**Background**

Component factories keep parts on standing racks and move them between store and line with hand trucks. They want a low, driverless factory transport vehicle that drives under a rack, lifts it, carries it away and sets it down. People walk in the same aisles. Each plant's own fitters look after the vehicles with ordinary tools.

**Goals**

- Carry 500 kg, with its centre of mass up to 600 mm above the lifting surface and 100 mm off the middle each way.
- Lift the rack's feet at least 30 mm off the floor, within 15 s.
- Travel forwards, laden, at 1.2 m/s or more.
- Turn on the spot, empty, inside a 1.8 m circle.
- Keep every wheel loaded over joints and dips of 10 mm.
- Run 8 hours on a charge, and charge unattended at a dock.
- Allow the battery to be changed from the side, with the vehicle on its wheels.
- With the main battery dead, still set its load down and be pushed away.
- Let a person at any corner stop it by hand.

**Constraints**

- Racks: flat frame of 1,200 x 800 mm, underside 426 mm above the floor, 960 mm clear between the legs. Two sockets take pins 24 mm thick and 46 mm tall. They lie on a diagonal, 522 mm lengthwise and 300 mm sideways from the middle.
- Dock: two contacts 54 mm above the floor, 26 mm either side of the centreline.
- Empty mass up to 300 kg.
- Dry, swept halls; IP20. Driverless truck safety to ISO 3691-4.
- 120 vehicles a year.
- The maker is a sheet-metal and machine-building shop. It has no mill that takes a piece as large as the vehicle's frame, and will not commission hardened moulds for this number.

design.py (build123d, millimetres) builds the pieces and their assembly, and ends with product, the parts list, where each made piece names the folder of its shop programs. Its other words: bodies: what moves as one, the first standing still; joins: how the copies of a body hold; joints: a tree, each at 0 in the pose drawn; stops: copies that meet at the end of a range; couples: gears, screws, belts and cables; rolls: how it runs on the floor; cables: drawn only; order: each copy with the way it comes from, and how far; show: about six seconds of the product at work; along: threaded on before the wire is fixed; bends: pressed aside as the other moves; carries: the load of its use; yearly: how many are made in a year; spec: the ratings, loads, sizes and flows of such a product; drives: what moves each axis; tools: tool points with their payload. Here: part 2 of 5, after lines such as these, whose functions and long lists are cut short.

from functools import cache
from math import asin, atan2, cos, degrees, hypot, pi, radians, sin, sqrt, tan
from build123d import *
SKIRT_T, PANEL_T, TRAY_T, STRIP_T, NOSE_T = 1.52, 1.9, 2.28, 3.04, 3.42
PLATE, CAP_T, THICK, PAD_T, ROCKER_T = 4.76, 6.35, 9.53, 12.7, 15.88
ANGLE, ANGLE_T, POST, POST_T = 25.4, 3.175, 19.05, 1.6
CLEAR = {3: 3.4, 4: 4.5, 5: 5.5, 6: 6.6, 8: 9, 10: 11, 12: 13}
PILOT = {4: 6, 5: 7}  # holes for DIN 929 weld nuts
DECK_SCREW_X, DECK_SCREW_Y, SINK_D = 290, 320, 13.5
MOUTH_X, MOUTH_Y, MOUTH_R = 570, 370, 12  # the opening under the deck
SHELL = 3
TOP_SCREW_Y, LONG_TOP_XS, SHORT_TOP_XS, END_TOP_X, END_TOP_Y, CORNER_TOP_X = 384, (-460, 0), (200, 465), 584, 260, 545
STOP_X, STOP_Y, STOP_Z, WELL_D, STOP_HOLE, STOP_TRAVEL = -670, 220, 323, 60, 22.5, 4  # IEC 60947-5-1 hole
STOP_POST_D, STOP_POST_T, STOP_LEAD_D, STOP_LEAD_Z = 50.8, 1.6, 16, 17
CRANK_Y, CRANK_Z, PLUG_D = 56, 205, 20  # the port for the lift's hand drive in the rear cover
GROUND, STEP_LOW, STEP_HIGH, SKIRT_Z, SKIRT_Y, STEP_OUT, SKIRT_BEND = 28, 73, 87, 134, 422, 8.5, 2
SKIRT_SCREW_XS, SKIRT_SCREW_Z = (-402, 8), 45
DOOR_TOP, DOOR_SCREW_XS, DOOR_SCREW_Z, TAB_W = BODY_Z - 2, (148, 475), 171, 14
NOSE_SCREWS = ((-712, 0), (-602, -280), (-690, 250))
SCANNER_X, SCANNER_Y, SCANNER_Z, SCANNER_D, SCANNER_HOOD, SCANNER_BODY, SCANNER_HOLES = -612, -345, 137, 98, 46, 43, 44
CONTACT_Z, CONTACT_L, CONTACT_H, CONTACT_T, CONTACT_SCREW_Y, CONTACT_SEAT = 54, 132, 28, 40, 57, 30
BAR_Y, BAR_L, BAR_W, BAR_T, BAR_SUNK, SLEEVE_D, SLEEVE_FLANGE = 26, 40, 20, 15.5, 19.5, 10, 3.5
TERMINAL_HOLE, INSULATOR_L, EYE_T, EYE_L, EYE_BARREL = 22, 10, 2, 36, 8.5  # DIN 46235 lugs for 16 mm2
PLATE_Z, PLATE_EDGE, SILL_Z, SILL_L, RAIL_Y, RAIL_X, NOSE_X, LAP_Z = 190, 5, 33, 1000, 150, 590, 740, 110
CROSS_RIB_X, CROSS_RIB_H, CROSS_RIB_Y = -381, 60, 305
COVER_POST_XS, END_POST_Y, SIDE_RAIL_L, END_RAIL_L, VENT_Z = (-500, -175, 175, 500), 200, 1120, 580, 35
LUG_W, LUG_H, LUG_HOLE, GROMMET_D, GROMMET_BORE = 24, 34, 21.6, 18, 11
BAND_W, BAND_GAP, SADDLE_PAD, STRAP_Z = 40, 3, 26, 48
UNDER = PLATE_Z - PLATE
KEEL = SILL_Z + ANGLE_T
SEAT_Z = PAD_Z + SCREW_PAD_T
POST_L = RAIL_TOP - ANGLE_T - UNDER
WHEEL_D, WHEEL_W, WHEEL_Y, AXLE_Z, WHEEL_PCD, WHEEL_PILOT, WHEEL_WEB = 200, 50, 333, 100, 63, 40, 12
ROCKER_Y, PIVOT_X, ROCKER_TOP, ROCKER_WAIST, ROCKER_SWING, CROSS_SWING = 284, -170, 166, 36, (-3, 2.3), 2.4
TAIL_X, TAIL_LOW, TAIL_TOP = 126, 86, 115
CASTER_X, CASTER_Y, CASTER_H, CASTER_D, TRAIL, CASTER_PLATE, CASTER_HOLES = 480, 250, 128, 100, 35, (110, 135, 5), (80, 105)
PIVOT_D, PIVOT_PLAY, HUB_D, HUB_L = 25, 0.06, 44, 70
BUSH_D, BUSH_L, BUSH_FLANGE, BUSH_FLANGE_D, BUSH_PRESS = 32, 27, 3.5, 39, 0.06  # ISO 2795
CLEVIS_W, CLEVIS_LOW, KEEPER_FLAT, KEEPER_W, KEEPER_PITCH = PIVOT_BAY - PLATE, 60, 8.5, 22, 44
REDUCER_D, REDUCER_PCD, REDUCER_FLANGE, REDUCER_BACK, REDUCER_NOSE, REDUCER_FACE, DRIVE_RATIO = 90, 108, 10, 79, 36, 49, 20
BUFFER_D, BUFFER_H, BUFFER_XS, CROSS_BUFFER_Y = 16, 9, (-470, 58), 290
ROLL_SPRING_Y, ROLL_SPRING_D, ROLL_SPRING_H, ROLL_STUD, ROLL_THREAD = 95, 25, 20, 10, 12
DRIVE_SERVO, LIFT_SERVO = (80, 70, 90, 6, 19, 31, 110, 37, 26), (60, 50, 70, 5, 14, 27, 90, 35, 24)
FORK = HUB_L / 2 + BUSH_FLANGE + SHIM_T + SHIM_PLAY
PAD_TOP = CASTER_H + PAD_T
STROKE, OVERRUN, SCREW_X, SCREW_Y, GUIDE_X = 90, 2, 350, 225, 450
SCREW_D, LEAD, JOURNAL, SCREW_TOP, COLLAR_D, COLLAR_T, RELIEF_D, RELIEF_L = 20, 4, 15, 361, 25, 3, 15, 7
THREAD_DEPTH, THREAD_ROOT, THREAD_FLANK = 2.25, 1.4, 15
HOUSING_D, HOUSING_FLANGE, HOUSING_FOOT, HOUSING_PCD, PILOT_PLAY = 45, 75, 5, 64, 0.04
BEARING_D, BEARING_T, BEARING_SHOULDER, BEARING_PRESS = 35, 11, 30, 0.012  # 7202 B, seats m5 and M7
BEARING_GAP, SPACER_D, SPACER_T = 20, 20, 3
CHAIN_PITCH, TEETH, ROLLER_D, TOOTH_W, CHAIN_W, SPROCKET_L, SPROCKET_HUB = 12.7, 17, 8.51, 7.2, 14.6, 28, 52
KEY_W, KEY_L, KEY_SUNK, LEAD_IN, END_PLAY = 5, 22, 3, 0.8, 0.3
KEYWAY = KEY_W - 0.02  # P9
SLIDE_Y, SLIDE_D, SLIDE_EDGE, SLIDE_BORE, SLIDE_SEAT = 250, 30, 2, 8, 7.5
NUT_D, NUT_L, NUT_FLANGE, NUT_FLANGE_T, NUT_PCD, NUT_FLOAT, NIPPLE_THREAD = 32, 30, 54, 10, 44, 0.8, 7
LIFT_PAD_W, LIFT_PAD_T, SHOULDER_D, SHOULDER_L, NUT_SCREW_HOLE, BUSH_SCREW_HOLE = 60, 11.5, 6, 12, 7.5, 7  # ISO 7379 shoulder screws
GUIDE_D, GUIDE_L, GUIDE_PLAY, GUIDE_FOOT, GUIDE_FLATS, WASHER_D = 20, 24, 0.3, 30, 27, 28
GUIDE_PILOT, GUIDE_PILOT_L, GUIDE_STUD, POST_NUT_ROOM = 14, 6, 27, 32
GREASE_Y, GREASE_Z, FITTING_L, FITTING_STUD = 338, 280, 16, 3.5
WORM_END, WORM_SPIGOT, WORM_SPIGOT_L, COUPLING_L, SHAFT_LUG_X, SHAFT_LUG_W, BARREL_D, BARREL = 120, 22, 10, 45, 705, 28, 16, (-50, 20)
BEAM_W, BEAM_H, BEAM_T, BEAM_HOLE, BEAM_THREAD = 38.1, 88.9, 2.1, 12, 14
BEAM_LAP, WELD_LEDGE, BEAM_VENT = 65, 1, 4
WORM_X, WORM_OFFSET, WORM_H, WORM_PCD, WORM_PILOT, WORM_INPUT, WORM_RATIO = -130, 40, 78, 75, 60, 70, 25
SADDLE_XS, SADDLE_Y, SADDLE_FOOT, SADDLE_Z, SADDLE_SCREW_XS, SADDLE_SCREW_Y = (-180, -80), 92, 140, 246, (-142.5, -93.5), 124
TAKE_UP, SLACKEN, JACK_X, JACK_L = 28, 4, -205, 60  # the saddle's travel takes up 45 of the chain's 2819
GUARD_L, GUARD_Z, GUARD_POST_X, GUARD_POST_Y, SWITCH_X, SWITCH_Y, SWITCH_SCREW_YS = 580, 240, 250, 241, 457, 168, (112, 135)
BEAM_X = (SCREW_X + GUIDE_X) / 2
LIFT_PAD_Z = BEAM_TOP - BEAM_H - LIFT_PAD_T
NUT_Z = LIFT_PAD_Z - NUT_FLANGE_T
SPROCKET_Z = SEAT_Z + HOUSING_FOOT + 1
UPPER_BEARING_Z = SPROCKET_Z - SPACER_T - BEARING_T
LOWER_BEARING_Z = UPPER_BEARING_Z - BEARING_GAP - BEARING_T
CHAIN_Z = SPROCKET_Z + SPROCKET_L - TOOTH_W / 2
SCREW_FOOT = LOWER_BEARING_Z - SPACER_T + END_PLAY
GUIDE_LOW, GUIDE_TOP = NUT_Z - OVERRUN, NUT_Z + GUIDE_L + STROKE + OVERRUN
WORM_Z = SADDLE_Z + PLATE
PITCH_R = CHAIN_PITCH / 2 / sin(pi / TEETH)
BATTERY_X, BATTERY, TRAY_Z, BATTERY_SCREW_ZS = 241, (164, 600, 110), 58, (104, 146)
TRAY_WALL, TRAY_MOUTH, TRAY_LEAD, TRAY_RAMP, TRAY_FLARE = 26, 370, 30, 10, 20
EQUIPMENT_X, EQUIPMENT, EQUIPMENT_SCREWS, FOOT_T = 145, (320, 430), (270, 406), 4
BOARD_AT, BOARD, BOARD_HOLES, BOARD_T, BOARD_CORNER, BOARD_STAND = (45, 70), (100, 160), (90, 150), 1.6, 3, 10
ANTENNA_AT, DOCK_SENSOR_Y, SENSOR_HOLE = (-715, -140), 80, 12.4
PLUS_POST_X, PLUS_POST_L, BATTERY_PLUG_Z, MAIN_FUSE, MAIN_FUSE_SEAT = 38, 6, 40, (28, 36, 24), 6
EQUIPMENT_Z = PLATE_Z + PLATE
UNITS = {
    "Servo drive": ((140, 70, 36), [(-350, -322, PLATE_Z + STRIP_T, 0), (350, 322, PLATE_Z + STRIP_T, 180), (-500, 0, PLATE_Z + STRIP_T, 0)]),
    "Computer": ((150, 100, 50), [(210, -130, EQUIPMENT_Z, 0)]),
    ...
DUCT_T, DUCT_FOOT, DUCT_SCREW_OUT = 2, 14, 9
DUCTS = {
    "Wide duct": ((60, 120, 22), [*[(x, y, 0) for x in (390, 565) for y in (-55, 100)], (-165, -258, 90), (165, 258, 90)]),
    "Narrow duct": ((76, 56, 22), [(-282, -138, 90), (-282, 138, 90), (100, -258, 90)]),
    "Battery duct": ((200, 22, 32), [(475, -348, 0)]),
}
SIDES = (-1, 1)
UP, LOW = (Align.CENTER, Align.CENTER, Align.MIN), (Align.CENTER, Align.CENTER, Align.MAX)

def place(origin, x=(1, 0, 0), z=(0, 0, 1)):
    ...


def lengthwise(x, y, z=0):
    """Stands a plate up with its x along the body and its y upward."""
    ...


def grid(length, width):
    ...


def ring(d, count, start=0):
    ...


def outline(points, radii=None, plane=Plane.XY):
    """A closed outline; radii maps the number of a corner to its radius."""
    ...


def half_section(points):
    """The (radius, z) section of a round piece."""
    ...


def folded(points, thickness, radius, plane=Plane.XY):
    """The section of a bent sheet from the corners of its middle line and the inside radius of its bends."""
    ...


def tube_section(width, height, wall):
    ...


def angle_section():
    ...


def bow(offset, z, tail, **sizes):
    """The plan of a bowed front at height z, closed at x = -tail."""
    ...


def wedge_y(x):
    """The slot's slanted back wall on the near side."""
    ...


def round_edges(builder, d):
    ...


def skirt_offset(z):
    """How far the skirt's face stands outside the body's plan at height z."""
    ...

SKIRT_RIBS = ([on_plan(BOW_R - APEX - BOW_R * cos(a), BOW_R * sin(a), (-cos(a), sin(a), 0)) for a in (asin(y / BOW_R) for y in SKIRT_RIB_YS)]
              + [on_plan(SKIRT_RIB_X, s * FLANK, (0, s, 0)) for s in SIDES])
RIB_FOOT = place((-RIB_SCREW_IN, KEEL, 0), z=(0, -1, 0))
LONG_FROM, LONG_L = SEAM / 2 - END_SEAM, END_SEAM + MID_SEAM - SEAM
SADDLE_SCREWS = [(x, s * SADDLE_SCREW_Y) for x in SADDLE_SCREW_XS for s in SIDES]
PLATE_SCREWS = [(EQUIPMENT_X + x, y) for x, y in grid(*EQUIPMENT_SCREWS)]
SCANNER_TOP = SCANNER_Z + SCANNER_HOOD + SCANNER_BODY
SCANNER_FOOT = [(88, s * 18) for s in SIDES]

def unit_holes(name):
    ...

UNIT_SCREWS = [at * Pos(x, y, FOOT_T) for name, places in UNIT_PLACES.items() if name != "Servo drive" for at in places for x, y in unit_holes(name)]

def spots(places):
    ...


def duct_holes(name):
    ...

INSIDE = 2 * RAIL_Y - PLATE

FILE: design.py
@cache
def make_end_plate():
    with BuildPart() as plate:
        with BuildSketch():
            with Locations((0, (UNDER + KEEL) / 2)):
                Rectangle(INSIDE, UNDER - KEEL)
            with Locations((0, CONTACT_Z - 8)):  # a driver reaches the charging terminals through it
                RectangleRounded(230, 96, 18, align=(Align.CENTER, Align.MIN), mode=Mode.SUBTRACT)
        extrude(amount=PLATE / 2, both=True)
    return plate.part


@cache
def make_nose_tie():
    with BuildPart() as tie:
        with BuildSketch():
            with Locations((0, KEEL)):
                Rectangle(INSIDE, 46, align=(Align.CENTER, Align.MIN))
            with Locations(*[(s * CONTACT_SCREW_Y, CONTACT_Z) for s in SIDES]):
                Circle(PILOT[5] / 2, mode=Mode.SUBTRACT)
            with Locations(*[(s * BAR_Y, CONTACT_Z) for s in SIDES]):
                Circle(TERMINAL_HOLE / 2, mode=Mode.SUBTRACT)
            with Locations((DOCK_SENSOR_Y, CONTACT_Z)):
                Circle(SENSOR_HOLE / 2, mode=Mode.SUBTRACT)
        extrude(amount=PLATE / 2, both=True)
    return tie.part


@cache
def make_nose_plate():
    with BuildPart() as plate:
        with BuildSketch():
            add(bow(-12, 0, 0))
            with Locations((-RAIL_X, 0)):
                Rectangle(400, 640, align=(Align.MAX, Align.CENTER), mode=Mode.INTERSECT)
            for y, width in ((0, 240), (213, 60), (-213, 60)):
                with Locations((-640, y)):
                    RectangleRounded(60, width, 15, mode=Mode.SUBTRACT)
            with Locations(*NOSE_SCREWS):
                Circle(PILOT[5] / 2, mode=Mode.SUBTRACT)
        extrude(amount=-NOSE_T)
    return plate.part


@cache
def make_bumper_band():
    """Backs the foot of an end skirt, and takes a knock into rails and sills."""
    out = skirt_offset(KEEL) - SHELL - BAND_GAP
    with BuildPart() as band:
        with BuildSketch():
            add(bow(out, 0, SILL_L / 2))
            add(bow(out - BAND_W, 0, 0), mode=Mode.SUBTRACT)
            with Locations(*spots(at * RIB_FOOT for at in SKIRT_RIBS)):
                Circle(CLEAR[5] / 2, mode=Mode.SUBTRACT)
        extrude(amount=-STRIP_T)
    return band.part


KEEPER_HOLES = [(s * KEEPER_PITCH / 2, AXLE_Z - KEEPER_FLAT - KEEPER_W / 2) for s in SIDES]


def clevis(points):
    with BuildPart() as cheek:
        with BuildSketch():
            add(outline(points))
            with Locations((0, AXLE_Z)):
                Circle(PIVOT_D / 2, mode=Mode.SUBTRACT)
            with Locations(*KEEPER_HOLES):
                Circle(3, mode=Mode.SUBTRACT)
        extrude(amount=THICK / 2, both=True)
        chamfer(round_edges(cheek, PIVOT_D).sort_by(Axis.Z)[-1], LEAD_IN)
    return cheek.part


@cache
def make_side_clevis():
    return clevis([(-CLEVIS_W / 2, CLEVIS_LOW), (CLEVIS_W / 2, CLEVIS_LOW), (CLEVIS_W / 2, UNDER), (-CLEVIS_W / 2, UNDER)])


@cache
def make_cross_clevis():
    half = [(CLEVIS_W / 2, CLEVIS_LOW), (INSIDE / 2, UNDER - 55), (INSIDE / 2, UNDER)]
    return clevis(half + [(-y, z) for y, z in half[::-1]])


@cache
def make_sill():
    with BuildPart() as sill:
        extrude(Plane.YZ * angle_section(), SILL_L / 2, both=True)
        with Locations(*[lengthwise(x, 0, SKIRT_SCREW_Z - SILL_Z) for x in SKIRT_SCREW_XS]):
            Cylinder(PILOT[5] / 2, 10, mode=Mode.SUBTRACT)
    return sill.part


WALL_FROM, WALL_TO = (Vector(x, wedge_y(x) + PANEL_T / 2, SKIRT_Z + 0.3) for x in (LONG_FROM, LONG_FROM + LONG_L))


@cache
def make_slot_wall():
    with BuildPart() as wall:
        Box(round((WALL_TO - WALL_FROM).length), UNDER - WALL_FROM.Z, PANEL_T, align=(Align.MIN, Align.MIN, Align.CENTER))
    return wall.part


@cache
def make_cover_post():
    with BuildPart() as post:
        extrude(tube_section(POST, POST, POST_T), POST_L)
        with Locations(lengthwise(0, 0, VENT_Z)):
            Cylinder(2, 2 * POST, mode=Mode.SUBTRACT)  # vent
    return post.part


STOP_POST_L = STOP_Z - SHELL - PLATE_Z


@cache
def make_stop_post():
    """Stands under a stop button's well, and leads a blow on the button into the main plate."""
    with BuildPart() as post:
        with BuildSketch():
            Circle(STOP_POST_D / 2)
            Circle(STOP_POST_D / 2 - STOP_POST_T, mode=Mode.SUBTRACT)
        extrude(amount=STOP_POST_L)
        with Locations(lengthwise(0, 0, STOP_LEAD_Z)):
            Cylinder(STOP_LEAD_D / 2, 2 * STOP_POST_D, mode=Mode.SUBTRACT)  # for the button's lead
    return post.part


def cover_rail(length, holes):
    """An angle along x, its corner at the origin, one leg toward -y and one down."""
    with BuildPart() as rail:
        extrude(Plane((0, 0, 0), (0, -1, 0), (1, 0, 0)) * angle_section(), length / 2, both=True)
        with Locations(*[(x, MOUTH_Y - TOP_SCREW_Y) for x in holes]):
            Cylinder(PILOT[4] / 2, 10, mode=Mode.SUBTRACT)
    return rail.part


SIDE_RAIL_XS = (-CORNER_TOP_X, *LONG_TOP_XS, *SHORT_TOP_XS, CORNER_TOP_X)


@cache
def make_side_rail():
    return cover_rail(SIDE_RAIL_L, SIDE_RAIL_XS)


@cache
def make_end_rail():
    return cover_rail(END_RAIL_L, (-END_TOP_Y, END_TOP_Y))


@cache
def make_lug():
    with BuildPart() as lug:
        with BuildSketch():
            add(outline([(-LUG_W / 2, -LUG_HOLE), (LUG_W / 2, -LUG_HOLE), (LUG_W / 2, LUG_H - LUG_HOLE), (-LUG_W / 2, LUG_H - LUG_HOLE)], {2: 6, 3: 6}))
            Circle(3, mode=Mode.SUBTRACT)
        extrude(amount=-THICK)
    return lug.part


@cache
def make_shaft_lug():
    """Holds the hand end of the lift's flexible shaft."""
    half, foot = SHAFT_LUG_W / 2, PLATE_Z - CRANK_Z
    with BuildPart() as lug:
        with BuildSketch():
            add(outline([(-half, foot), (half, foot), (half, half), (-half, half)], {2: 8, 3: 8}))
            Circle(BARREL_D / 2 + 0.3, mode=Mode.SUBTRACT)
        extrude(amount=PLATE / 2, both=True)
    return lug.part


@cache
def make_door_tab():
    with BuildPart() as tab:
        with BuildSketch():
            add(outline([(-TAB_W / 2, -TAB_W / 2), (TAB_W / 2, -TAB_W / 2), (TAB_W / 2, UNDER - DOOR_SCREW_Z), (-TAB_W / 2, UNDER - DOOR_SCREW_Z)], {0: 3, 1: 3}))
            Circle(2, mode=Mode.SUBTRACT)
        extrude(amount=-THICK)
    return tab.part


@cache
def make_battery_tray():
    """Runs out to the sill, where a ramp and flared walls lead the pack in."""
    x, half = BATTERY[0] / 2 + 2 + TRAY_T / 2, TRAY_T / 2
    lip, knee = SKIRT_T + ANGLE_T + half - SKIRT_Y - STEP_OUT, -TRAY_MOUTH - 12
    ramp = [(-TRAY_MOUTH, half), (lip + TRAY_LEAD, half), (lip, half - TRAY_LEAD * tan(radians(TRAY_RAMP))), (lip, KEEL + 3 - TRAY_Z)]
    flare = [(x, -TRAY_MOUTH), (x, knee), (x + TRAY_LEAD * sin(radians(TRAY_FLARE)), knee - TRAY_LEAD * cos(radians(TRAY_FLARE)))]
    with BuildPart() as tray:
        extrude(folded([(-x, TRAY_WALL), (-x, half), (x, half), (x, TRAY_WALL)], TRAY_T, 2, Plane.XZ.offset(TRAY_MOUTH)), TRAY_MOUTH + BATTERY[1] / 2, dir=(0, 1, 0))
        extrude(folded(ramp, TRAY_T, 2, Plane.YZ), BATTERY[0] / 2 - 2, both=True)
        for s in SIDES:
            extrude(folded([(s * u, y) for u, y in flare], TRAY_T, 2, Plane.XY.offset(TRAY_WALL)), TRAY_WALL - 7, dir=(0, 0, -1))
    return tray.part


# ---------------------------------------------------------------- rockers and pivots

HUB_HOLE, HUB_COLLAR = HUB_D + 0.3, 47
ROLL_SPRINGS = [place((s * ROLL_SPRING_Y, ROCKER_TOP, 0), z=(0, 1, 0)) for s in SIDES]


@cache
def make_side_rocker():
    """Seen from the side, x as on the body and y up from the floor."""
    boss, tip = ROCKER_TOP - AXLE_Z, -CASTER_X - CASTER_PLATE[0] / 2
    high, low = AXLE_Z + ROCKER_WAIST, AXLE_Z - ROCKER_WAIST - 5
    ahead, behind, heel = PIVOT_X - 65, PIVOT_X + 62, BUFFER_XS[1] + BUFFER_D
    points = [(tip, PAD_TOP), (-412, PAD_TOP), (ahead, low), (behind, low), (-30, AXLE_Z - boss), (35, AXLE_Z - boss), (heel + 10, TAIL_LOW), (TAIL_X, TAIL_LOW), (TAIL_X, TAIL_TOP),
              (heel + 10, TAIL_TOP), (heel, ROCKER_TOP), (-45, ROCKER_TOP), (behind, high), (ahead, high), (CROSS_RIB_X + 20, ROCKER_TOP), (tip, ROCKER_TOP)]
    with BuildPart() as rocker:
        with BuildSketch():
            add(outline(points, {1: 12, 2: 60, 3: 40, 4: 60, 5: 40, 6: 15, 7: 3, 8: 3, 9: 10, 10: 6, 11: 60, 12: 40, 13: 60, 14: 40, 15: 3}))
            with Locations((PIVOT_X, AXLE_Z)):
                Circle(HUB_HOLE / 2, mode=Mode.SUBTRACT)
            with Locations((0, AXLE_Z)):
                Circle(REDUCER_D / 2, mode=Mode.SUBTRACT)
                with Locations(*ring(REDUCER_PCD, 6)):
                    Circle(4, mode=Mode.SUBTRACT)
        extrude(amount=ROCKER_T / 2, both=True)
        chamfer(round_edges(rocker, REDUCER_D), LEAD_IN)
    return rocker.part


@cache
def make_cross_rocker():
    half = [(40, AXLE_Z - 35), (145, AXLE_Z + 12), (172, PAD_TOP), (CROSS_BUFFER_Y + 15, PAD_TOP), (CROSS_BUFFER_Y + 15, ROCKER_TOP)]
    with BuildPart() as rocker:
        with BuildSketch():
            add(outline(half + [(-y, z) for y, z in half[::-1]], {0: 50, 1: 30, 2: 12, 4: 5, 5: 5, 7: 12, 8: 30, 9: 50}))
            with Locations((0, AXLE_Z)):
                Circle(HUB_HOLE / 2, mode=Mode.SUBTRACT)
        extrude(amount=ROCKER_T / 2, both=True)
        with Locations(*ROLL_SPRINGS):
            Cylinder(3, ROLL_THREAD, align=LOW, mode=Mode.SUBTRACT)
    return rocker.part


HUB_SECTION = [(BUSH_D / 2, 0.6 - HUB_L / 2), (BUSH_D / 2 + 0.6, -HUB_L / 2), (HUB_COLLAR / 2 - 0.5, -HUB_L / 2), (HUB_COLLAR / 2, 0.5 - HUB_L / 2),
               (HUB_COLLAR / 2, -ROCKER_T / 2), (HUB_D / 2, -ROCKER_T / 2), (HUB_D / 2, HUB_L / 2 - 1), (HUB_D / 2 - 1, HUB_L / 2),
               (BUSH_D / 2 + 0.6, HUB_L / 2), (BUSH_D / 2, HUB_L / 2 - 0.6)]
PIVOT_R, PIVOT_END = (PIVOT_D - PIVOT_PLAY) / 2, FORK + THICK
PIVOT_SECTION = [(0, -PIVOT_END - 1), (PIVOT_R - 1, -PIVOT_END - 1), (PIVOT_R, -PIVOT_END + 1), (PIVOT_R, PIVOT_END + 11), (PIVOT_R - 1, PIVOT_END + 12), (0, PIVOT_END + 12)]
KEEPER_SLOT = (PIVOT_END - 0.2, PIVOT_END + 5)


@cache
def make_pivot_hub():
    with BuildPart() as hub:
        revolve(half_section(HUB_SECTION), Axis.Z)
    return hub.part


@cache
def make_pivot_pin():
    with BuildPart() as pin:
        revolve(half_section(PIVOT_SECTION), Axis.Z)
        with Locations((0, -KEEPER_FLAT + 0.1 - 5, KEEPER_SLOT[0])):  # slot for the keeper
            Box(PIVOT_D, 10, KEEPER_SLOT[1] - KEEPER_SLOT[0], align=UP, mode=Mode.SUBTRACT)
    return pin.part


@cache
def make_keeper():
    with BuildPart() as keeper:
        with BuildSketch():
            RectangleRounded(KEEPER_PITCH + 22, KEEPER_W, 3)
            with GridLocations(KEEPER_PITCH, 0, 2, 1):
                Circle(CLEAR[6] / 2, mode=Mode.SUBTRACT)
        extrude(amount=PLATE)
    return keeper.part


@cache
def make_caster_pad():
    with BuildPart() as pad:
        with BuildSketch():
            RectangleRounded(*CASTER_PLATE[:2], 15)
            with Locations(*grid(*CASTER_HOLES)):
                Circle(5, mode=Mode.SUBTRACT)
        extrude(amount=PAD_T)
    return pad.part


# ---------------------------------------------------------------- lift

COLLAR_Z = SPROCKET_Z + SPROCKET_L
THREAD_Z = COLLAR_Z + COLLAR_T + RELIEF_L
KEY_Z = SPROCKET_Z + SPROCKET_L / 2
JOURNAL_R = (JOURNAL + BEARING_PRESS) / 2
SCREW_SECTION = [(0, SCREW_FOOT + 14), (3, SCREW_FOOT + 14), (3, SCREW_FOOT), (JOURNAL / 2 - 0.6, SCREW_FOOT), (JOURNAL_R, SCREW_FOOT + 0.6), (JOURNAL_R, COLLAR_Z),
                 (COLLAR_D / 2, COLLAR_Z), (COLLAR_D / 2, COLLAR_Z + COLLAR_T), (RELIEF_D / 2, COLLAR_Z + COLLAR_T), (RELIEF_D / 2, THREAD_Z), (SCREW_D / 2, THREAD_Z),
                 (SCREW_D / 2, SCREW_TOP - 2.5), (SCREW_D / 2 - 2.5, SCREW_TOP), (0, SCREW_TOP)]
HOUSING_R, SEAT_R, RIB_BORE = (HOUSING_D - PILOT_PLAY) / 2, (BEARING_D - BEARING_PRESS) / 2, SPACER_D + 1
HOUSING_END = LOWER_BEARING_Z - SEAT_Z


def bearing_seat(mouth, floor):
    """A bearing's bore from its mouth inward, with a shoulder that touches the outer ring only."""
    way = 1 if floor > mouth else -1
    return [(SEAT_R + 0.6, mouth), (SEAT_R, mouth + 0.6 * way), (SEAT_R, floor), (BEARING_SHOULDER / 2, floor), (BEARING_SHOULDER / 2, floor + 1.5 * way), (RIB_BORE / 2, floor + 1.5 * way)]


UPPER_SEAT, LOWER_SEAT = bearing_seat(HOUSING_FOOT, UPPER_BEARING_Z - SEAT_Z), bearing_seat(HOUSING_END, HOUSING_END + BEARING_T)
HOUSING_OUTSIDE = [(HOUSING_R - 1, HOUSING_END), (HOUSING_R, HOUSING_END + 1), (HOUSING_R, 0), (HOUSING_FLANGE / 2, 0), (HOUSING_FLANGE / 2, HOUSING_FOOT)]
GUIDE_R, GUIDE_PILOT_R = (GUIDE_D - GUIDE_PLAY) / 2, (GUIDE_PILOT - PILOT_PLAY) / 2
GUIDE_NECK = (-GUIDE_PILOT_L - 4, -GUIDE_PILOT_L)
GUIDE_SECTION = [(0, -GUIDE_STUD), (4.8, -GUIDE_STUD), (6, 1.2 - GUIDE_STUD), (6, GUIDE_NECK[0]), (4.7, GUIDE_NECK[0]), (4.7, -GUIDE_PILOT_L),
                 (GUIDE_PILOT_R - 0.5, -GUIDE_PILOT_L), (GUIDE_PILOT_R, 0.5 - GUIDE_PILOT_L), (GUIDE_PILOT_R, 0), (GUIDE_FOOT / 2, 0),
                 *[(r, z - SEAT_Z) for r, z in ((GUIDE_FOOT / 2, GUIDE_LOW), (GUIDE_R, GUIDE_LOW), (GUIDE_R, GUIDE_TOP - 1), (GUIDE_R - 1, GUIDE_TOP),
                                                (3, GUIDE_TOP), (3, GUIDE_TOP - 14), (0, GUIDE_TOP - 14))]]
GUIDE_FLAT_ZS = (12, 28)
NIPPLE_AT = place((0, NUT_FLANGE / 2, NUT_FLANGE_T / 2), z=(0, 1, 0))
NUT_BORE, NUT_MOUTH = (SCREW_D - LEAD) / 2, SCREW_D / 2 + 0.6
NUT_HOLES = ring(NUT_PCD, 4, 45)
SPACER_BORE = JOURNAL + 0.2

def bronze_outside(length):
    return [(NUT_D / 2 - 1, length), (NUT_D / 2, length - 1), (NUT_D / 2, NUT_FLANGE_T), (NUT_FLANGE / 2, NUT_FLANGE_T), (NUT_FLANGE / 2, 0)]


def from_foot(section, z):
    return [(r, height - z) for r, height in section]


@cache
def thread_groove(root, mouth):
    """One turn of the trapezoidal groove, from its root radius to just past its mouth."""
    wide = THREAD_ROOT / 2 + abs(mouth - root) * tan(radians(THREAD_FLANK))
    section = half_section([(root, -THREAD_ROOT / 2), (mouth, -wide), (mouth, wide), (root, THREAD_ROOT / 2)])
    return Solid.sweep(section.face(), Wire([Edge.make_helix(LEAD, LEAD, root)]), is_frenet=True)


@cache
def make_lift_screw():
    with BuildPart() as screw:
        revolve(half_section(from_foot(SCREW_SECTION, PLATE_Z)), Axis.Z)
        for z in range(SCREW_TOP, int(THREAD_Z) - 2 * LEAD + 2, -LEAD):
            add(Pos(0, 0, z - PLATE_Z) * thread_groove(SCREW_D / 2 - THREAD_DEPTH, SCREW_D / 2 + 0.3), mode=Mode.SUBTRACT)
        with BuildSketch(Plane.YZ.offset(JOURNAL / 2 - KEY_SUNK)):
            with Locations((0, KEY_Z - PLATE_Z)):
                SlotOverall(KEY_L, KEYWAY, rotation=90)
        extrude(amount=KEY_W, mode=Mode.SUBTRACT)
    return screw.part


@cache
def make_bearing_housing():
    """Hangs through the main plate, and holds two angular contact bearings back to back: they take the load and the chain's pull."""
    with BuildPart() as housing:
        revolve(half_section([*HOUSING_OUTSIDE, *UPPER_SEAT, *LOWER_SEAT[::-1]]), Axis.Z)
        with Locations(*ring(HOUSING_PCD, 4, 45)):
            Cylinder(CLEAR[6] / 2, 30, mode=Mode.SUBTRACT)
    return housing.part


def spacer_ring(length):
    with BuildPart() as spacer:
        Cylinder(SPACER_D / 2, length, align=UP)
        Cylinder(SPACER_BORE / 2, length, align=UP, mode=Mode.SUBTRACT)
    return spacer.part


@cache
def make_spacer():
    return spacer_ring(SPACER_T)


@cache
def make_distance_sleeve():
    """Ground to the width of its housing's rib, so that the end screw closes the bearings without play."""
    return spacer_ring(BEARING_GAP)


@cache
def make_end_washer():
    with BuildPart() as washer:
        Cylinder(WASHER_D / 2, PLATE, align=LOW)
        Hole(CLEAR[6] / 2)
    return washer.part


@cache
def make_stop_cap():
    """The lift's upper hard stop."""
    with BuildPart() as cap:
        Cylinder(WASHER_D / 2, CAP_T, align=LOW)
        CounterSinkHole(CLEAR[6] / 2, SINK_D / 2, counter_sink_angle=90)  # ISO 10642 M6
    return cap.part


def flanged_bronze(bore, length):
    cone = NUT_MOUTH - bore
    with BuildPart() as bronze:
        revolve(half_section([*bronze_outside(length), (NUT_MOUTH, 0), (bore, cone), (bore, length - cone), (NUT_MOUTH, length)]), Axis.Z)
        with Locations(*NUT_HOLES):
            Cylinder(2.5, 30, mode=Mode.SUBTRACT)
        with Locations(NIPPLE_AT):  # grease way
            CounterBoreHole(2.5, 3, NIPPLE_THREAD, NUT_FLANGE / 2)
    return bronze.part


@cache
def make_lift_nut():
    first = (SCREW_TOP + LEAD / 2 - NUT_Z) % LEAD - 2 * LEAD
    with BuildPart() as nut:
        add(flanged_bronze(NUT_BORE, NUT_L))
        for turn in range(NUT_L // LEAD + 3):
            add(Pos(0, 0, first + turn * LEAD) * thread_groove(NUT_BORE + THREAD_DEPTH, NUT_BORE - 0.3), mode=Mode.SUBTRACT)
    return nut.part


@cache
def make_guide_bush():
    return flanged_bronze(GUIDE_D / 2, GUIDE_L)


@cache
def make_guide_post():
    with BuildPart() as post:
        revolve(half_section(GUIDE_SECTION), Axis.Z)
        with Locations(*[(0, s * (GUIDE_FLATS / 2 + 5), GUIDE_FLAT_ZS[0]) for s in SIDES]):
            Box(GUIDE_FOOT, 10, GUIDE_FLAT_ZS[1] - GUIDE_FLAT_ZS[0], align=UP, mode=Mode.SUBTRACT)
    return post.part


@cache
def make_lift_pad():
    """Machined loose, then welded pinned and clamped face down on a flat table. It rests on a nut, which floats on shoulder screws, and holds a guide bush, which is set to its post."""
    span = GUIDE_X - SCREW_X
    with BuildPart() as pad:
        with BuildSketch():
            RectangleRounded(span + LIFT_PAD_W, LIFT_PAD_W, 18)
            for x, d in ((-span / 2, NUT_SCREW_HOLE), (span / 2, BUSH_SCREW_HOLE)):
                with Locations((x, 0)):
                    Circle(NUT_D / 2 + NUT_FLOAT, mode=Mode.SUBTRACT)
                    with Locations(*NUT_HOLES):
                        Circle(d / 2, mode=Mode.SUBTRACT)
        extrude(amount=LIFT_PAD_T)
    return pad.part


CROSS_BEAM_L, LONG_BEAM_L = 2 * DECK_SCREW_Y + BEAM_W, 2 * BEAM_X - BEAM_W


@cache
def make_cross_beam():
    with BuildPart() as beam:
        extrude(Plane.XZ * tube_section(BEAM_W, BEAM_H, BEAM_T), CROSS_BEAM_L / 2, both=True)
    return beam.part


@cache
def make_long_beam():
    with BuildPart() as beam:
        extrude(Plane.YZ * tube_section(BEAM_W, BEAM_W, BEAM_T), LONG_BEAM_L / 2, both=True)
        with GridLocations(2 * DECK_SCREW_X, 0, 2, 1):
            Hole(BEAM_HOLE / 2)
    return beam.part


@cache
def make_corner_plate():
    """Closes a cross beam's end and laps along a long beam, which so takes the twist from the nut that stands beside the cross beam."""
    half, tip = BEAM_W / 2 - WELD_LEDGE, BEAM_W / 2 + BEAM_LAP
    top, step, foot = -WELD_LEDGE, WELD_LEDGE - BEAM_W, WELD_LEDGE - BEAM_H
    with BuildPart() as plate:
        with BuildSketch():
            add(outline([(-half, top), (tip, top), (tip, step), (half, step), (half, foot), (-half, foot)], {0: 3, 1: 8, 2: 8, 3: 20, 4: 3, 5: 3}))
            with Locations((0, foot + 10)):
                Circle(BEAM_VENT / 2, mode=Mode.SUBTRACT)
        extrude(amount=STRIP_T / 2, both=True)
    return plate.part


BEAM_BUSH_R = BEAM_HOLE / 2 - 0.05


@cache
def make_beam_bush():
    """Passes through a long beam, welded flush at both ends, and takes a deck screw."""
    with BuildPart() as bush:
        Cylinder(BEAM_BUSH_R, BEAM_W, align=LOW)
        chamfer(bush.edges().sort_by(Axis.Z)[-1], LEAD_IN)
        Cylinder(3, BEAM_THREAD, align=LOW, mode=Mode.SUBTRACT)
    return bush.part


@cache
def make_saddle():
    """Carries the worm box over its sprocket; its slots and two jack screws tension the chain."""
    low, high = PLATE / 2, SADDLE_Z - PLATE_Z + PLATE / 2
    half = [(SADDLE_FOOT, low), (SADDLE_Y, low), (SADDLE_Y, high)]
    with BuildPart() as saddle:
        extrude(folded(half + [(-y, z) for y, z in half[::-1]], PLATE, 5, Plane.YZ.offset(SADDLE_XS[0] - WORM_X)), SADDLE_XS[1] - SADDLE_XS[0], dir=(1, 0, 0))
        with BuildSketch():
            Circle(WORM_PILOT / 2 + 0.2)
            with Locations(*ring(WORM_PCD, 4, 45)):
                Circle(CLEAR[6] / 2)
            with Locations(*[(x - WORM_X - (TAKE_UP - SLACKEN) / 2, y) for x, y in SADDLE_SCREWS]):
                SlotCenterToCenter(TAKE_UP + SLACKEN, CLEAR[8])
        extrude(amount=100, mode=Mode.SUBTRACT)
    return saddle.part


@cache
def make_chain_guard():
    edge, half = SCREW_Y + PITCH_R + 14 - GUARD_POST_Y, SKIRT_T / 2
    with BuildPart() as guard:
        extrude(folded([(-10, half), (edge, half), (edge, -20)], SKIRT_T, SKIRT_BEND, Plane.YZ), GUARD_L / 2, both=True)
        with GridLocations(2 * GUARD_POST_X, 0, 2, 1):
            Cylinder(CLEAR[4] / 2, 10, mode=Mode.SUBTRACT)
    return guard.part


SLIDE_H = CHAIN_Z - CHAIN_W / 2 - 0.3 - PLATE_Z


@cache
def make_chain_slide():
    """Keeps a long run of the chain from sagging; turned a little, it shows a fresh face."""
    with BuildPart() as slide:
        Cylinder(SLIDE_D / 2, SLIDE_H, align=UP)
        chamfer(slide.edges().sort_by(Axis.Z)[-1], SLIDE_EDGE)
        with Locations((0, 0, SLIDE_H)):
            CounterBoreHole(CLEAR[4] / 2, SLIDE_BORE / 2, SLIDE_H - SLIDE_SEAT)
    return slide.part


SWITCH_ZS = [LIFT_PAD_Z + LIFT_PAD_T / 2 + rise for rise in (0, STROKE)]


@cache
def make_switch_bracket():
    half = PLATE / 2
    with BuildPart() as bracket:
        extrude(folded([(SWITCH_SCREW_YS[0] - 12 - SWITCH_Y, half), (0, half), (0, SWITCH_ZS[1] + 15 - PLATE_Z)], PLATE, 5, Plane.YZ), 17, both=True)
        with Locations(*[(0, y - SWITCH_Y) for y in SWITCH_SCREW_YS]):
            Cylinder(CLEAR[4] / 2, 12, mode=Mode.SUBTRACT)
        with Locations(*[lengthwise(0, 0, z - PLATE_Z) for z in SWITCH_ZS]):
            Cylinder(SENSOR_HOLE / 2, 10, mode=Mode.SUBTRACT)
    return bracket.part


# ---------------------------------------------------------------- carriers of the electrics

@cache
def make_scanner_bracket():
    low, high = STRIP_T / 2, SCANNER_TOP - PLATE_Z + STRIP_T / 2
    with BuildPart() as bracket:
        extrude(folded([(-32, high), (66, high), (66, low), (99, low)], STRIP_T, 4, Plane.XZ), 32, both=True)
        with Locations(*grid(SCANNER_HOLES, SCANNER_HOLES)):
            Hole(CLEAR[5] / 2)
        with Locations(*SCANNER_FOOT):
            Hole(CLEAR[4] / 2)
    return bracket.part


def duct(name):
    """A hat of flame-retardant sheet that keeps cables down on the main plate, and clear of chain, carriage, apron and wheels."""
    length, width, height = DUCTS[name][0]
    half = DUCT_T / 2
    side = [(width / 2 + DUCT_T + DUCT_FOOT, half), (width / 2 + half, half), (width / 2 + half, height + half)]
    with BuildPart() as hat:
        extrude(folded(side + [(-y, z) for y, z in side[::-1]], DUCT_T, DUCT_T, Plane.YZ), length / 2, both=True)
        with Locations(*duct_holes(name)):
            Cylinder(CLEAR[4] / 2, 10, mode=Mode.SUBTRACT)
    return hat.part


@cache
def make_wide_duct():
    return duct("Wide duct")


@cache
def make_narrow_duct():
    return duct("Narrow duct")


@cache
def make_battery_duct():
    return duct("Battery duct")


BOARD_HEADERS = [(s * 40, 18 * k) for s in SIDES for k in range(-3, 4)]  # JST XH and PH, and the supply's screw plug
BOARD_POSTS = grid(*BOARD_HOLES) + [(s * 28, 0) for s in SIDES]
BOARD_SCREWS = [(BOARD_AT[0] + x, BOARD_AT[1] + y) for x, y in BOARD_POSTS]


@cache
def make_equipment_plate():
    holes = {CLEAR[4]: PLATE_SCREWS, 4: spots([at for at in UNIT_SCREWS if at.position.Z > EQUIPMENT_Z]), 3: BOARD_SCREWS}
    with BuildPart() as plate:
        with BuildSketch():
            RectangleRounded(*EQUIPMENT, 10)
            for d, points in holes.items():
                with Locations(*[(x - EQUIPMENT_X, y) for x, y in points]):
                    Circle(d / 2, mode=Mode.SUBTRACT)
        extrude(amount=PLATE)
    return plate.part


@cache
def make_heat_plate():
    with BuildPart() as plate:
        with BuildSketch():
            RectangleRounded(190, 98, 6)
            with Locations(*unit_holes("Servo drive")):
                Circle(CLEAR[4] / 2, mode=Mode.SUBTRACT)
        extrude(amount=-STRIP_T)
    return plate.part


@cache
def make_interface_board():
    with BuildPart() as board:
        with BuildSketch():
            RectangleRounded(*BOARD, BOARD_CORNER)
            with Locations(*BOARD_POSTS):
                Circle(1.6, mode=Mode.SUBTRACT)
        extrude(amount=BOARD_T)
    return board.part


BAR_CORNER, CONTACT_BORE = 4, 10


@cache
def make_contact_block():
    """Its rim and middle rib stand proud of the bars, so that nothing flat bridges them."""
    with BuildPart() as block:
        Box(CONTACT_L, CONTACT_H, CONTACT_T, align=UP)
        fillet(block.edges().filter_by(Axis.Z), BAR_CORNER)
        with BuildSketch(Plane.XY.offset(CONTACT_T)):
            with GridLocations(2 * BAR_Y, 0, 2, 1):
                RectangleRounded(BAR_L + 0.3, BAR_W + 0.3, BAR_CORNER)
        extrude(amount=-BAR_SUNK, mode=Mode.SUBTRACT)
        with Locations((0, 0, CONTACT_T)):
            with GridLocations(2 * BAR_Y, 0, 2, 1):
                Hole(SLEEVE_D / 2 + 0.1)
            with GridLocations(2 * CONTACT_SCREW_Y, 0, 2, 1):
                CounterBoreHole(CLEAR[5] / 2, CONTACT_BORE / 2, CONTACT_T - CONTACT_SEAT)
    return block.part


BAR_THREAD = 11
TERMINAL_FACE, INSULATOR_D = -INSULATOR_L - SLEEVE_FLANGE, TERMINAL_HOLE - 0.4
SLEEVE_OUTSIDE = [(SLEEVE_D / 2 - 0.4, CONTACT_T - BAR_SUNK), (SLEEVE_D / 2, CONTACT_T - BAR_SUNK - 0.4), (SLEEVE_D / 2, -INSULATOR_L), (7.5, -INSULATOR_L), (7.5, TERMINAL_FACE)]


@cache
def make_terminal_sleeve():
    """Carries the current, and the screw's force, through block and collar."""
    with BuildPart() as terminal:
        revolve(half_section([(0, CONTACT_T - BAR_SUNK), *SLEEVE_OUTSIDE, (0, TERMINAL_FACE)]), Axis.Z)
        Hole(CLEAR[6] / 2)
    return terminal.part


@cache
def make_terminal_collar():
    """Lines the nose tie's hole, and stands the terminal's face and its cable lug 8.7 clear of the steel."""
    with BuildPart() as collar:
        Cylinder(INSULATOR_D / 2, INSULATOR_L, align=LOW)
        chamfer(collar.edges().sort_by(Axis.Z)[-1], LEAD_IN)
        Hole(SLEEVE_D / 2 + 0.1)
    return collar.part


@cache
def make_contact_bar():
    with BuildPart() as bar:
        Box(BAR_L, BAR_W, BAR_T, align=UP)
        fillet(bar.edges().filter_by(Axis.Z), BAR_CORNER)
        Cylinder(3, BAR_THREAD, align=UP, mode=Mode.SUBTRACT)
    return bar.part


# ---------------------------------------------------------------- bought units, drawn to their catalogue sizes
# Fans, panel buttons, the isolator and the reducers' bearings are one piece each, bearings are plain rings, and plugs are plain blocks

STUD = 4.5


def turned(section):
    with BuildPart() as part:
        revolve(half_section(section), Axis.Z)
    return part.part


def sleeve(bore, outside, low, high):
    return turned([(bore / 2, low), (outside / 2, low), (outside / 2, high), (bore / 2, high)])


@cache
def servo_case(sizes):
    flange, spigot, pcd, screw, shaft, _, length, _, _ = sizes
    with BuildPart() as case:
        with BuildSketch():
            RectangleRounded(flange, flange, 4)
            with Locations(*ring(pcd, 4, 45)):
                Circle(CLEAR[screw] / 2, mode=Mode.SUBTRACT)
        extrude(amount=-flange / 8)
        with BuildSketch(Plane.XY.offset(-flange / 8)):
            Rectangle(flange, flange)
            with Locations(*grid(flange, flange)):
                RectangleRounded(flange * 0.38, flange * 0.38, 6, mode=Mode.SUBTRACT)
        extrude(amount=flange / 8 - length)
        Cylinder(spigot / 2 - 0.02, 2.8, align=UP)
        with Locations((-flange / 2, 0, 23 - length)):
            Box(30, 24, 24)  # power and brake plug
        add(sleeve(0, flange * 0.56, 12 - length, -16), mode=Mode.SUBTRACT)
        Cylinder(shaft / 2 + 0.05, 2 * length + 2, mode=Mode.SUBTRACT)
    return case.part


def shaft_key(sizes, low, high):
    """The DIN 6885 key on a motor's shaft, or the keyway that takes it."""
    with BuildPart() as feather:
        with Locations((0, 0, low)):
            Box(sizes[4] / 2 + 2.2, round(sizes[4] / 3), high - low, align=(Align.MIN, Align.CENTER, Align.MIN))
    return feather.part


@cache
def servo_rotor(sizes):
    flange, _, _, _, shaft, out, length, brake, encoder = sizes
    r, core, tail = shaft / 2, flange * 0.28 - 0.5, 8 - length - brake - encoder
    with BuildPart() as rotor:
        add(turned([(0, tail), (r, tail), (r, 12.2 - length), (core, 12.2 - length), (core, -16.2), (r, -16.2), (r, out - 0.5), (r - 0.5, out), (0, out)]))
        add(shaft_key(sizes, 8, out - 2))
    return rotor.part


@cache
def servo_brake(sizes):
    flange, _, _, _, shaft, _, length, brake, _ = sizes
    return sleeve(shaft + 1, flange - 6, -length - brake, -length)


@cache
def servo_encoder(sizes):
    flange, _, _, _, shaft, _, length, brake, encoder = sizes
    with BuildPart() as cap:
        with Locations((0, 0, -length - brake)):
            Cylinder(flange / 2 - 8, encoder, align=LOW)
            with Locations((8 - flange / 2, 0, -10)):
                Box(24, 30, 16)  # two plugs
            Cylinder(shaft / 2 + 0.5, encoder - 6, align=LOW, mode=Mode.SUBTRACT)
    return cap.part


@cache
def reducer_housing():
    flange, spigot, pcd, screw = DRIVE_SERVO[:4]
    r, back = REDUCER_D / 2, -REDUCER_BACK
    with BuildPart() as housing:
        add(turned([(0, back + 17), (r, back + 17), (r, -REDUCER_FLANGE), (63, -REDUCER_FLANGE), (63, 0), (r - 0.02, 0), (r - 0.02, REDUCER_NOSE - 1), (r - 1, REDUCER_NOSE), (0, REDUCER_NOSE)]))
        with BuildSketch(Plane.XY.offset(back)):
            RectangleRounded(flange, flange, 4)
        extrude(amount=17)
        add(turned([(0, back), (spigot / 2, back), (spigot / 2, back + 3), (16, back + 3), (16, back + 4.9), (21, back + 4.9), (21, -44), (35, -44), (35, -14), (37.5, -14), (37.5, REDUCER_NOSE), (0, REDUCER_NOSE)]), mode=Mode.SUBTRACT)
        with Locations(*ring(REDUCER_PCD, 6)):
            Cylinder(CLEAR[8] / 2, 22, mode=Mode.SUBTRACT)
        with Locations(*[(x, y, back) for x, y in ring(pcd, 4, 45)]):
            Cylinder(screw / 2, 14, align=UP, mode=Mode.SUBTRACT)
    return housing.part


@cache
def reducer_output():
    with BuildPart() as carrier:
        add(turned([(0, -22), (8, -22), (8, -43), (34, -43), (34, -14.5), (22.45, -14.5), (22.45, REDUCER_NOSE + 1), (42, REDUCER_NOSE + 1), (42, REDUCER_FACE),
                    (WHEEL_PILOT / 2 - 0.02, REDUCER_FACE), (WHEEL_PILOT / 2 - 0.02, REDUCER_FACE + 5), (WHEEL_PILOT / 2 - 1, REDUCER_FACE + 6), (0, REDUCER_FACE + 6)]))
        with Locations(*[(x, y, REDUCER_FACE) for x, y in ring(WHEEL_PCD, 6)]):
            Cylinder(4, 12, align=LOW, mode=Mode.SUBTRACT)
    return carrier.part


@cache
def reducer_sun():
    shaft, out = DRIVE_SERVO[4:6]
    with BuildPart() as sun:
        add(turned([(shaft / 2, 5 - REDUCER_BACK), (20.8, 5 - REDUCER_BACK), (20.8, -43.1), (7.5, -43.1), (7.5, -23), (0, -23), (0, out + 1 - REDUCER_BACK), (shaft / 2, out + 1 - REDUCER_BACK)]))
        add(shaft_key(DRIVE_SERVO, -REDUCER_BACK, out - REDUCER_BACK), mode=Mode.SUBTRACT)
    return sun.part


@cache
def wheel_bearing():
    """32009 taper roller bearing."""
    return turned([(22.5, 0), (28, 0), (28, 2), (32, 2), (32, 0), (37.5, 0), (37.5, 20), (32, 20), (32, 18), (28, 18), (28, 20), (22.5, 20)])


@cache
def lip_seal():
    return turned([(22.5, 0), (24, 0), (24, 5), (35.5, 5), (35.5, 0), (37.5, 0), (37.5, 7), (22.5, 7)])


WHEEL_IN = WHEEL_Y - WHEEL_W / 2 - (ROCKER_Y - ROCKER_T / 2)


@cache
def wheel_hub():
    rim, out, web = WHEEL_D / 2 - 14, WHEEL_IN + WHEEL_W, REDUCER_FACE + WHEEL_WEB
    with BuildPart() as hub:
        add(turned([(WHEEL_PILOT / 2, REDUCER_FACE), (rim - 10, REDUCER_FACE), (rim - 7, WHEEL_IN), (rim, WHEEL_IN), (rim, out), (rim - 7, out), (rim - 10, web), (WHEEL_PILOT / 2, web)]))
        with Locations(*ring(WHEEL_PCD, 6)):
            Cylinder(CLEAR[8] / 2, 200, mode=Mode.SUBTRACT)
        with Locations(*ring(116, 6, 30)):
            Cylinder(11, 200, mode=Mode.SUBTRACT)
    return hub.part


@cache
def tyre():
    with BuildPart() as tread:
        add(sleeve(WHEEL_D - 28, WHEEL_D, WHEEL_IN, WHEEL_IN + WHEEL_W))
        fillet([e for e in tread.edges().filter_by(GeomType.CIRCLE) if e.radius > WHEEL_D / 2 - 1], 5)
    return tread.part


@cache
def caster_plate():
    length, width, thickness = CASTER_PLATE
    with BuildPart() as plate:
        with BuildSketch(Plane.XY.offset(CASTER_H)):
            RectangleRounded(length, width, 15)
            with Locations(*grid(*CASTER_HOLES)):
                Circle(CLEAR[10] / 2, mode=Mode.SUBTRACT)
        extrude(amount=-thickness)
        add(turned([(15, 113), (42, 113), (42, CASTER_H - thickness), (20, CASTER_H - thickness), (20, 117), (15, 117)]))
    return plate.part


@cache
def caster_fork():
    with BuildPart() as fork:
        add(turned([(0, 104), (42, 104), (42, 112.9), (14.95, 112.9), (14.95, 117.1), (19.5, 117.1), (19.5, 122), (0, 122)]))
        extrude(outline([(-34, 105), (TRAIL - 18, CASTER_D / 2 - 16), (TRAIL + 20, CASTER_D / 2 - 16), (36, 105)], {1: 14, 2: 14}, Plane.XZ), 7, both=True)
        with Locations(lengthwise(TRAIL, 0, CASTER_D / 2)):
            Cylinder(7.55, 20, mode=Mode.SUBTRACT)
    return fork.part


@cache
def caster_wheels():
    r = CASTER_D / 2
    half = [(0, 33), (12, 33), (12, 27), (r - 14, 27), (r - 12, 33), (r - 3, 33), (r, 30), (r, 11), (r - 3, 8), (14, 8), (14, 7.2), (7.5, 7.2)]
    return turned(half + [(a, -b) for a, b in half[::-1]])


@cache
def pivot_bush():
    bore, seat, end = PIVOT_D / 2 + 0.02, (BUSH_D + BUSH_PRESS) / 2, BUSH_L - BUSH_FLANGE  # the bore closes to size in the hub
    return turned([(bore, 0.5 - BUSH_FLANGE), (bore + 0.5, -BUSH_FLANGE), (BUSH_FLANGE_D / 2, -BUSH_FLANGE), (BUSH_FLANGE_D / 2, 0),
                   (seat, 0), (seat, end - 1.5), (seat - 0.5, end), (bore + 0.5, end), (bore, end - 0.5)])


@cache
def buffer():
    return turned([(0, -BUFFER_H), (BUFFER_D / 2 - 2, -BUFFER_H), (BUFFER_D / 2, 2 - BUFFER_H), (BUFFER_D / 2, 0), (2, 0), (2, STUD), (0, STUD)])


@cache
def roll_spring():
    """Drawn at its free height, 0.8 into the main plate."""
    r = ROLL_SPRING_D / 2
    return turned([(0, -ROLL_STUD), (2.5, -ROLL_STUD), (3, 0.5 - ROLL_STUD), (3, 0), (r, 0), (r, ROLL_SPRING_H - 2), (r - 2, ROLL_SPRING_H), (0, ROLL_SPRING_H)])


WORM_AXIS = place((-WORM_INPUT, WORM_OFFSET, WORM_H / 2), (0, 1, 0), (1, 0, 0))


@cache
def worm_case():
    flange, spigot, pcd, screw = LIFT_SERVO[:4]
    with BuildPart() as case:
        with BuildSketch():
            with Locations((0, 11)):
                RectangleRounded(100, 122, 12)
        extrude(amount=WORM_H)
        Cylinder(WORM_PILOT / 2, 2.5, align=LOW)
        with BuildSketch(Plane(WORM_AXIS)):
            RectangleRounded(flange, flange, 4)
        extrude(amount=WORM_INPUT - 49)
        add(WORM_AXIS * sleeve(0, WORM_SPIGOT, WORM_END, WORM_END + WORM_SPIGOT_L))
        add(WORM_AXIS * sleeve(0, 11.1, WORM_END - 10, WORM_END + WORM_SPIGOT_L), mode=Mode.SUBTRACT)
        add(sleeve(0, 58, 24, 54), mode=Mode.SUBTRACT)
        add(sleeve(0, 18.1, -3, WORM_H - 6), mode=Mode.SUBTRACT)
        add(WORM_AXIS * turned([(0, 0), (spigot / 2, 0), (spigot / 2, 3), (9.7, 3), (9.7, 3.9), (11.05, 3.9), (11.05, 111.9), (0, 111.9)]), mode=Mode.SUBTRACT)
        with Locations(*ring(WORM_PCD, 4, 45)):
            Cylinder(3, 12, align=UP, mode=Mode.SUBTRACT)
        with Locations(WORM_AXIS), Locations(*ring(pcd, 4, 45)):
            Cylinder(screw / 2, 12, align=UP, mode=Mode.SUBTRACT)
    return case.part


@cache
def worm():
    (shaft, out), tip = LIFT_SERVO[4:6], WORM_END + WORM_SPIGOT_L + 1
    with BuildPart() as screw:
        add(turned([(shaft / 2, 4), (11, 4), (11, 111.8), (5.5, 111.8), (5.5, tip), (0, tip), (0, out + 1), (shaft / 2, out + 1)]))
        add(shaft_key(LIFT_SERVO, 0, out), mode=Mode.SUBTRACT)
        with Locations((0, 0, tip)):  # square for the flexible shaft
            Box(7, 7, 14, align=UP)
    return screw.part


@cache
def shaft_coupling():
    """The flexible shaft's union nut. The core's square socket, which turns with the worm, is not drawn"""
    r, seat = WORM_SPIGOT / 2, WORM_SPIGOT_L + 1
    return turned([(r, 0), (r + 3, 0), (r + 3, 16), (9, 19), (9, COUPLING_L), (0, COUPLING_L), (0, 28), (6, 28), (6, seat), (r, seat)])


@cache
def shaft_end():
    """The flexible shaft's hand end: a threaded barrel, which is reset as the saddle moves, and the core's 10 hexagon, drawn as one"""
    with BuildPart() as end:
        add(sleeve(0, BARREL_D, *BARREL))
        with BuildSketch(Plane.XY.offset(BARREL[1])):
            RegularPolygon(5, 6, major_radius=False)
        extrude(amount=10)
    return end.part


@cache
def worm_wheel():
    foot, collar = SPROCKET_Z + END_PLAY - WORM_Z, COLLAR_Z - WORM_Z
    with BuildPart() as wheel:
        add(turned([(0, foot + 14), (3, foot + 14), (3, foot), (JOURNAL / 2, foot), (JOURNAL / 2, collar), (9, collar), (9, 24.2), (28.5, 24.2), (28.5, 53.8), (9, 53.8), (9, WORM_H - 7), (0, WORM_H - 7)]))
        with BuildSketch(Plane.YZ.offset(JOURNAL / 2 - KEY_SUNK)):
            with Locations((0, KEY_Z - WORM_Z)):
                SlotOverall(KEY_L, KEYWAY, rotation=90)
        extrude(amount=KEY_W, mode=Mode.SUBTRACT)
    return wheel.part


@cache
def sprocket():
    seat = ROLLER_D / 2 + 0.02
    with BuildPart() as wheel:
        with BuildSketch(Plane.XY.offset(SPROCKET_L)):
            Circle(PITCH_R + 3)
            with PolarLocations(PITCH_R, TEETH):
                Circle(seat, mode=Mode.SUBTRACT)
                Polygon((-2, -3.8), (4.5, -6.6), (4.5, 6.6), (-2, 3.8), align=None, mode=Mode.SUBTRACT)
        extrude(amount=-TOOTH_W)
        Cylinder(SPROCKET_HUB / 2, SPROCKET_L, align=UP)
        Cylinder(JOURNAL / 2 + 0.01, SPROCKET_L, align=UP, mode=Mode.SUBTRACT)
        Box(JOURNAL / 2 + 2.3, KEY_W + 0.02, SPROCKET_L, align=(Align.MIN, Align.CENTER, Align.MIN), mode=Mode.SUBTRACT)
    return wheel.part


# The chain runs anticlockwise round the four screws, and the drive sprocket presses its front run inward.
CHAIN_WHEELS = [((-SCREW_X, -SCREW_Y), 1), ((SCREW_X, -SCREW_Y), 1), ((SCREW_X, SCREW_Y), 1), ((-SCREW_X, SCREW_Y), 1), ((WORM_X, 0), -1)]


@cache
def chain():
    headings = []
    for (a, way), (b, next_way) in zip(CHAIN_WHEELS, CHAIN_WHEELS[1:] + CHAIN_WHEELS[:1]):
        headings.append(atan2(b[1] - a[1], b[0] - a[0]) + asin((way - next_way) * PITCH_R / hypot(b[0] - a[0], b[1] - a[1])))
    wraps = [(Vector(c), way, headings[k - 1] - way * pi / 2, (way * (headings[k] - headings[k - 1])) % (2 * pi)) for k, (c, way) in enumerate(CHAIN_WHEELS)]

    def loop(out):
        arcs = [Edge.make_three_point_arc(*[c + Vector(cos(a), sin(a)) * (PITCH_R + way * out) for a in (start, start + way * span / 2, start + way * span)]) for c, way, start, span in wraps]
        return Wire([e for a, b in zip(arcs, arcs[1:] + arcs[:1]) for e in (a, Edge.make_line(a @ 1, b @ 0))])

    step, seated = 2 * pi / TEETH, []
    for c, way, start, span in wraps:
        teeth = [k * step + pi * (c.Y < 0) for k in range(TEETH)]
        gaps = sorted(((way * (a - start) + step / 2) % (2 * pi) - step / 2, a) for a in teeth)
        seated.append([c + Vector(cos(a), sin(a)) * PITCH_R for along, a in gaps if along < span + step / 2])
    rollers = []
    for here, there in zip(seated, seated[1:] + seated[:1]):
        count = round((there[0] - here[-1]).length / CHAIN_PITCH)
        rollers += here + [here[-1] + (there[0] - here[-1]) * (k / count) for k in range(1, count)]
    with BuildPart() as links:
        for s in SIDES:
            extrude(Pos(0, 0, s * (CHAIN_W / 2 - 1.7)) * Face(loop(5.8), [loop(-5.8)]), 1.7, both=True)
        with Locations(*rollers):
            Cylinder(ROLLER_D / 2, 8)
    return links.part


@cache
def key():
    with BuildPart() as feather:
        with BuildSketch(Plane.YZ):
            SlotOverall(KEY_L, KEY_W, rotation=90)
        extrude(amount=KEY_W)
    return feather.part


@cache
def nipple():
    with BuildPart() as part:
        add(turned([(0, -5.5), (2.5, -5.5), (3, -5), (3, 3), (2.3, 4.5), (2.3, 5.5), (3.25, 7), (3.25, 8), (2.2, 10), (0, 10)]))
        with BuildSketch():
            RegularPolygon(3.5, 6, major_radius=False)
        extrude(amount=3)
    return part.part


@cache
def line_fitting():
    with BuildPart() as part:
        add(turned([(0, -FITTING_STUD), (2.6, -FITTING_STUD), (3, 0.4 - FITTING_STUD), (3, 0), (3.8, 0), (3.8, FITTING_L), (0, FITTING_L)]))
        with BuildSketch():
            RegularPolygon(4, 6, major_radius=False)
        extrude(amount=10)
        Cylinder(1, 2 * FITTING_L, mode=Mode.SUBTRACT)
    return part.part


@cache
def blind_plug(grip):
    r = PLUG_D / 2
    return turned([(0, 1.5), (r + 1, 1.5), (r + 2, 0), (r, 0), (r, -grip), (r + 1, -grip), (r, -grip - 2), (r - 2, -grip - 2), (r - 2, 0), (0, 0)])


@cache
def cable_lug():
    """Its eye lies on z = 0, and its barrel points along y."""
    with BuildPart() as lug:
        with BuildSketch():
            with Locations((0, 4)):
                RectangleRounded(13, 24, 4)
            Circle(3.2, mode=Mode.SUBTRACT)
        extrude(amount=EYE_T)
        with Locations(place((0, EYE_L, EYE_BARREL / 2), z=(0, 1, 0))):
            Cylinder(EYE_BARREL / 2, 22, align=LOW)
    return lug.part


@cache
def cased_unit(name):
    """A flanged case with cooling ribs and its plugs."""
    length, width, height = UNITS[name][0]
    with BuildPart() as case:
        with BuildSketch():
            RectangleRounded(length, width + 24, 3)
            with Locations(*unit_holes(name)):
                Circle(CLEAR[4] / 2, mode=Mode.SUBTRACT)
        extrude(amount=FOOT_T)
        if name == "Contactor":
            Cylinder(width / 2, height, align=UP)
        else:
            Box(length, width, height, align=UP)
        if name in ("Servo drive", "Computer", "Converter", "Braking resistor"):
            with Locations((0, 0, height)), GridLocations(0, 8, 1, width // 8 - 1):
                Box(length - 70, 4, 10, mode=Mode.SUBTRACT)
        for at, way in PLUGS[name]:
            with Locations(Plane(at, z_dir=way)):
                Box(12, 12, 12, align=LOW)
    return case.part

def on_top(name, *points):
    return [((x, y, UNITS[name][0][2] + 8), (0, 0, 1)) for x, y in points]


def on_end(name, side, *ys):
    return [((side * (UNITS[name][0][0] / 2 + 8), y, 16), (side, 0, 0)) for y in ys]


def on_side(name, side, *xs):
    return [((x, side * (UNITS[name][0][1] / 2 + 8), 12), (0, side, 0)) for x in xs]


PLUGS = {
    # Motor, encoder and 48 V; safety, CAN in and CAN out; brake release and chopper
    "Servo drive": on_end("Servo drive", 1, -20, 0, 20) + on_end("Servo drive", -1, -20, 0, 20) + on_top("Servo drive", (55, 0), (55, -20)),
    "Computer": on_top("Computer", *[(x, y) for x in (-60, 60) for y in (-30, -10, 10, 30)]),
    "Converter": on_top("Converter", (60, 0), *[(-60, y) for y in (-30, -10, 10, 30)]),
    "Safety controller": on_top("Safety controller", *[(x, y) for x in range(-50, 51, 20) for y in range(-30, 31, 20)]),
    "Radio": on_top("Radio", (30, 0), (-30, -20), (-30, 20)),
    "Network switch": on_top("Network switch", *[(x, 0) for x in range(-30, 31, 15)]),
    "Fuse panel": on_side("Fuse panel", -1, *range(-35, 41, 15)) + on_side("Fuse panel", 1, *range(-35, 41, 25)),
    "Contactor": on_top("Contactor", (0, -10), (0, 10)) + [((0, 31, 16), (0, 1, 0))],
    "Precharge relay": on_top("Precharge relay", (-20, 0), (0, 0), (20, 0)),
    "Release battery": on_end("Release battery", 1, -20, 0, 20) + on_end("Release battery", -1, -20, 0, 20),
    "Braking resistor": on_end("Braking resistor", 1, 0),
}


PLUS_POST = lengthwise(PLUS_POST_X, -BATTERY[1] / 2 - PLUS_POST_L, BATTERY_PLUG_Z)


@cache
def main_fuse():
    """Bolted straight onto the pack's plus post, so that no lead is unfused."""
    width, height, depth = MAIN_FUSE
    with BuildPart() as holder:
        with BuildSketch():
            with Locations((0, (height - width) / 2)):
                RectangleRounded(width, height, 4)
        extrude(amount=depth)
        with Locations((0, height - width / 2, depth / 2)):
            Box(12, 16, 12)  # plug
        with Locations((0, 0, depth)):
            CounterBoreHole(CLEAR[8] / 2, 7.5, depth - MAIN_FUSE_SEAT)
    return holder.part
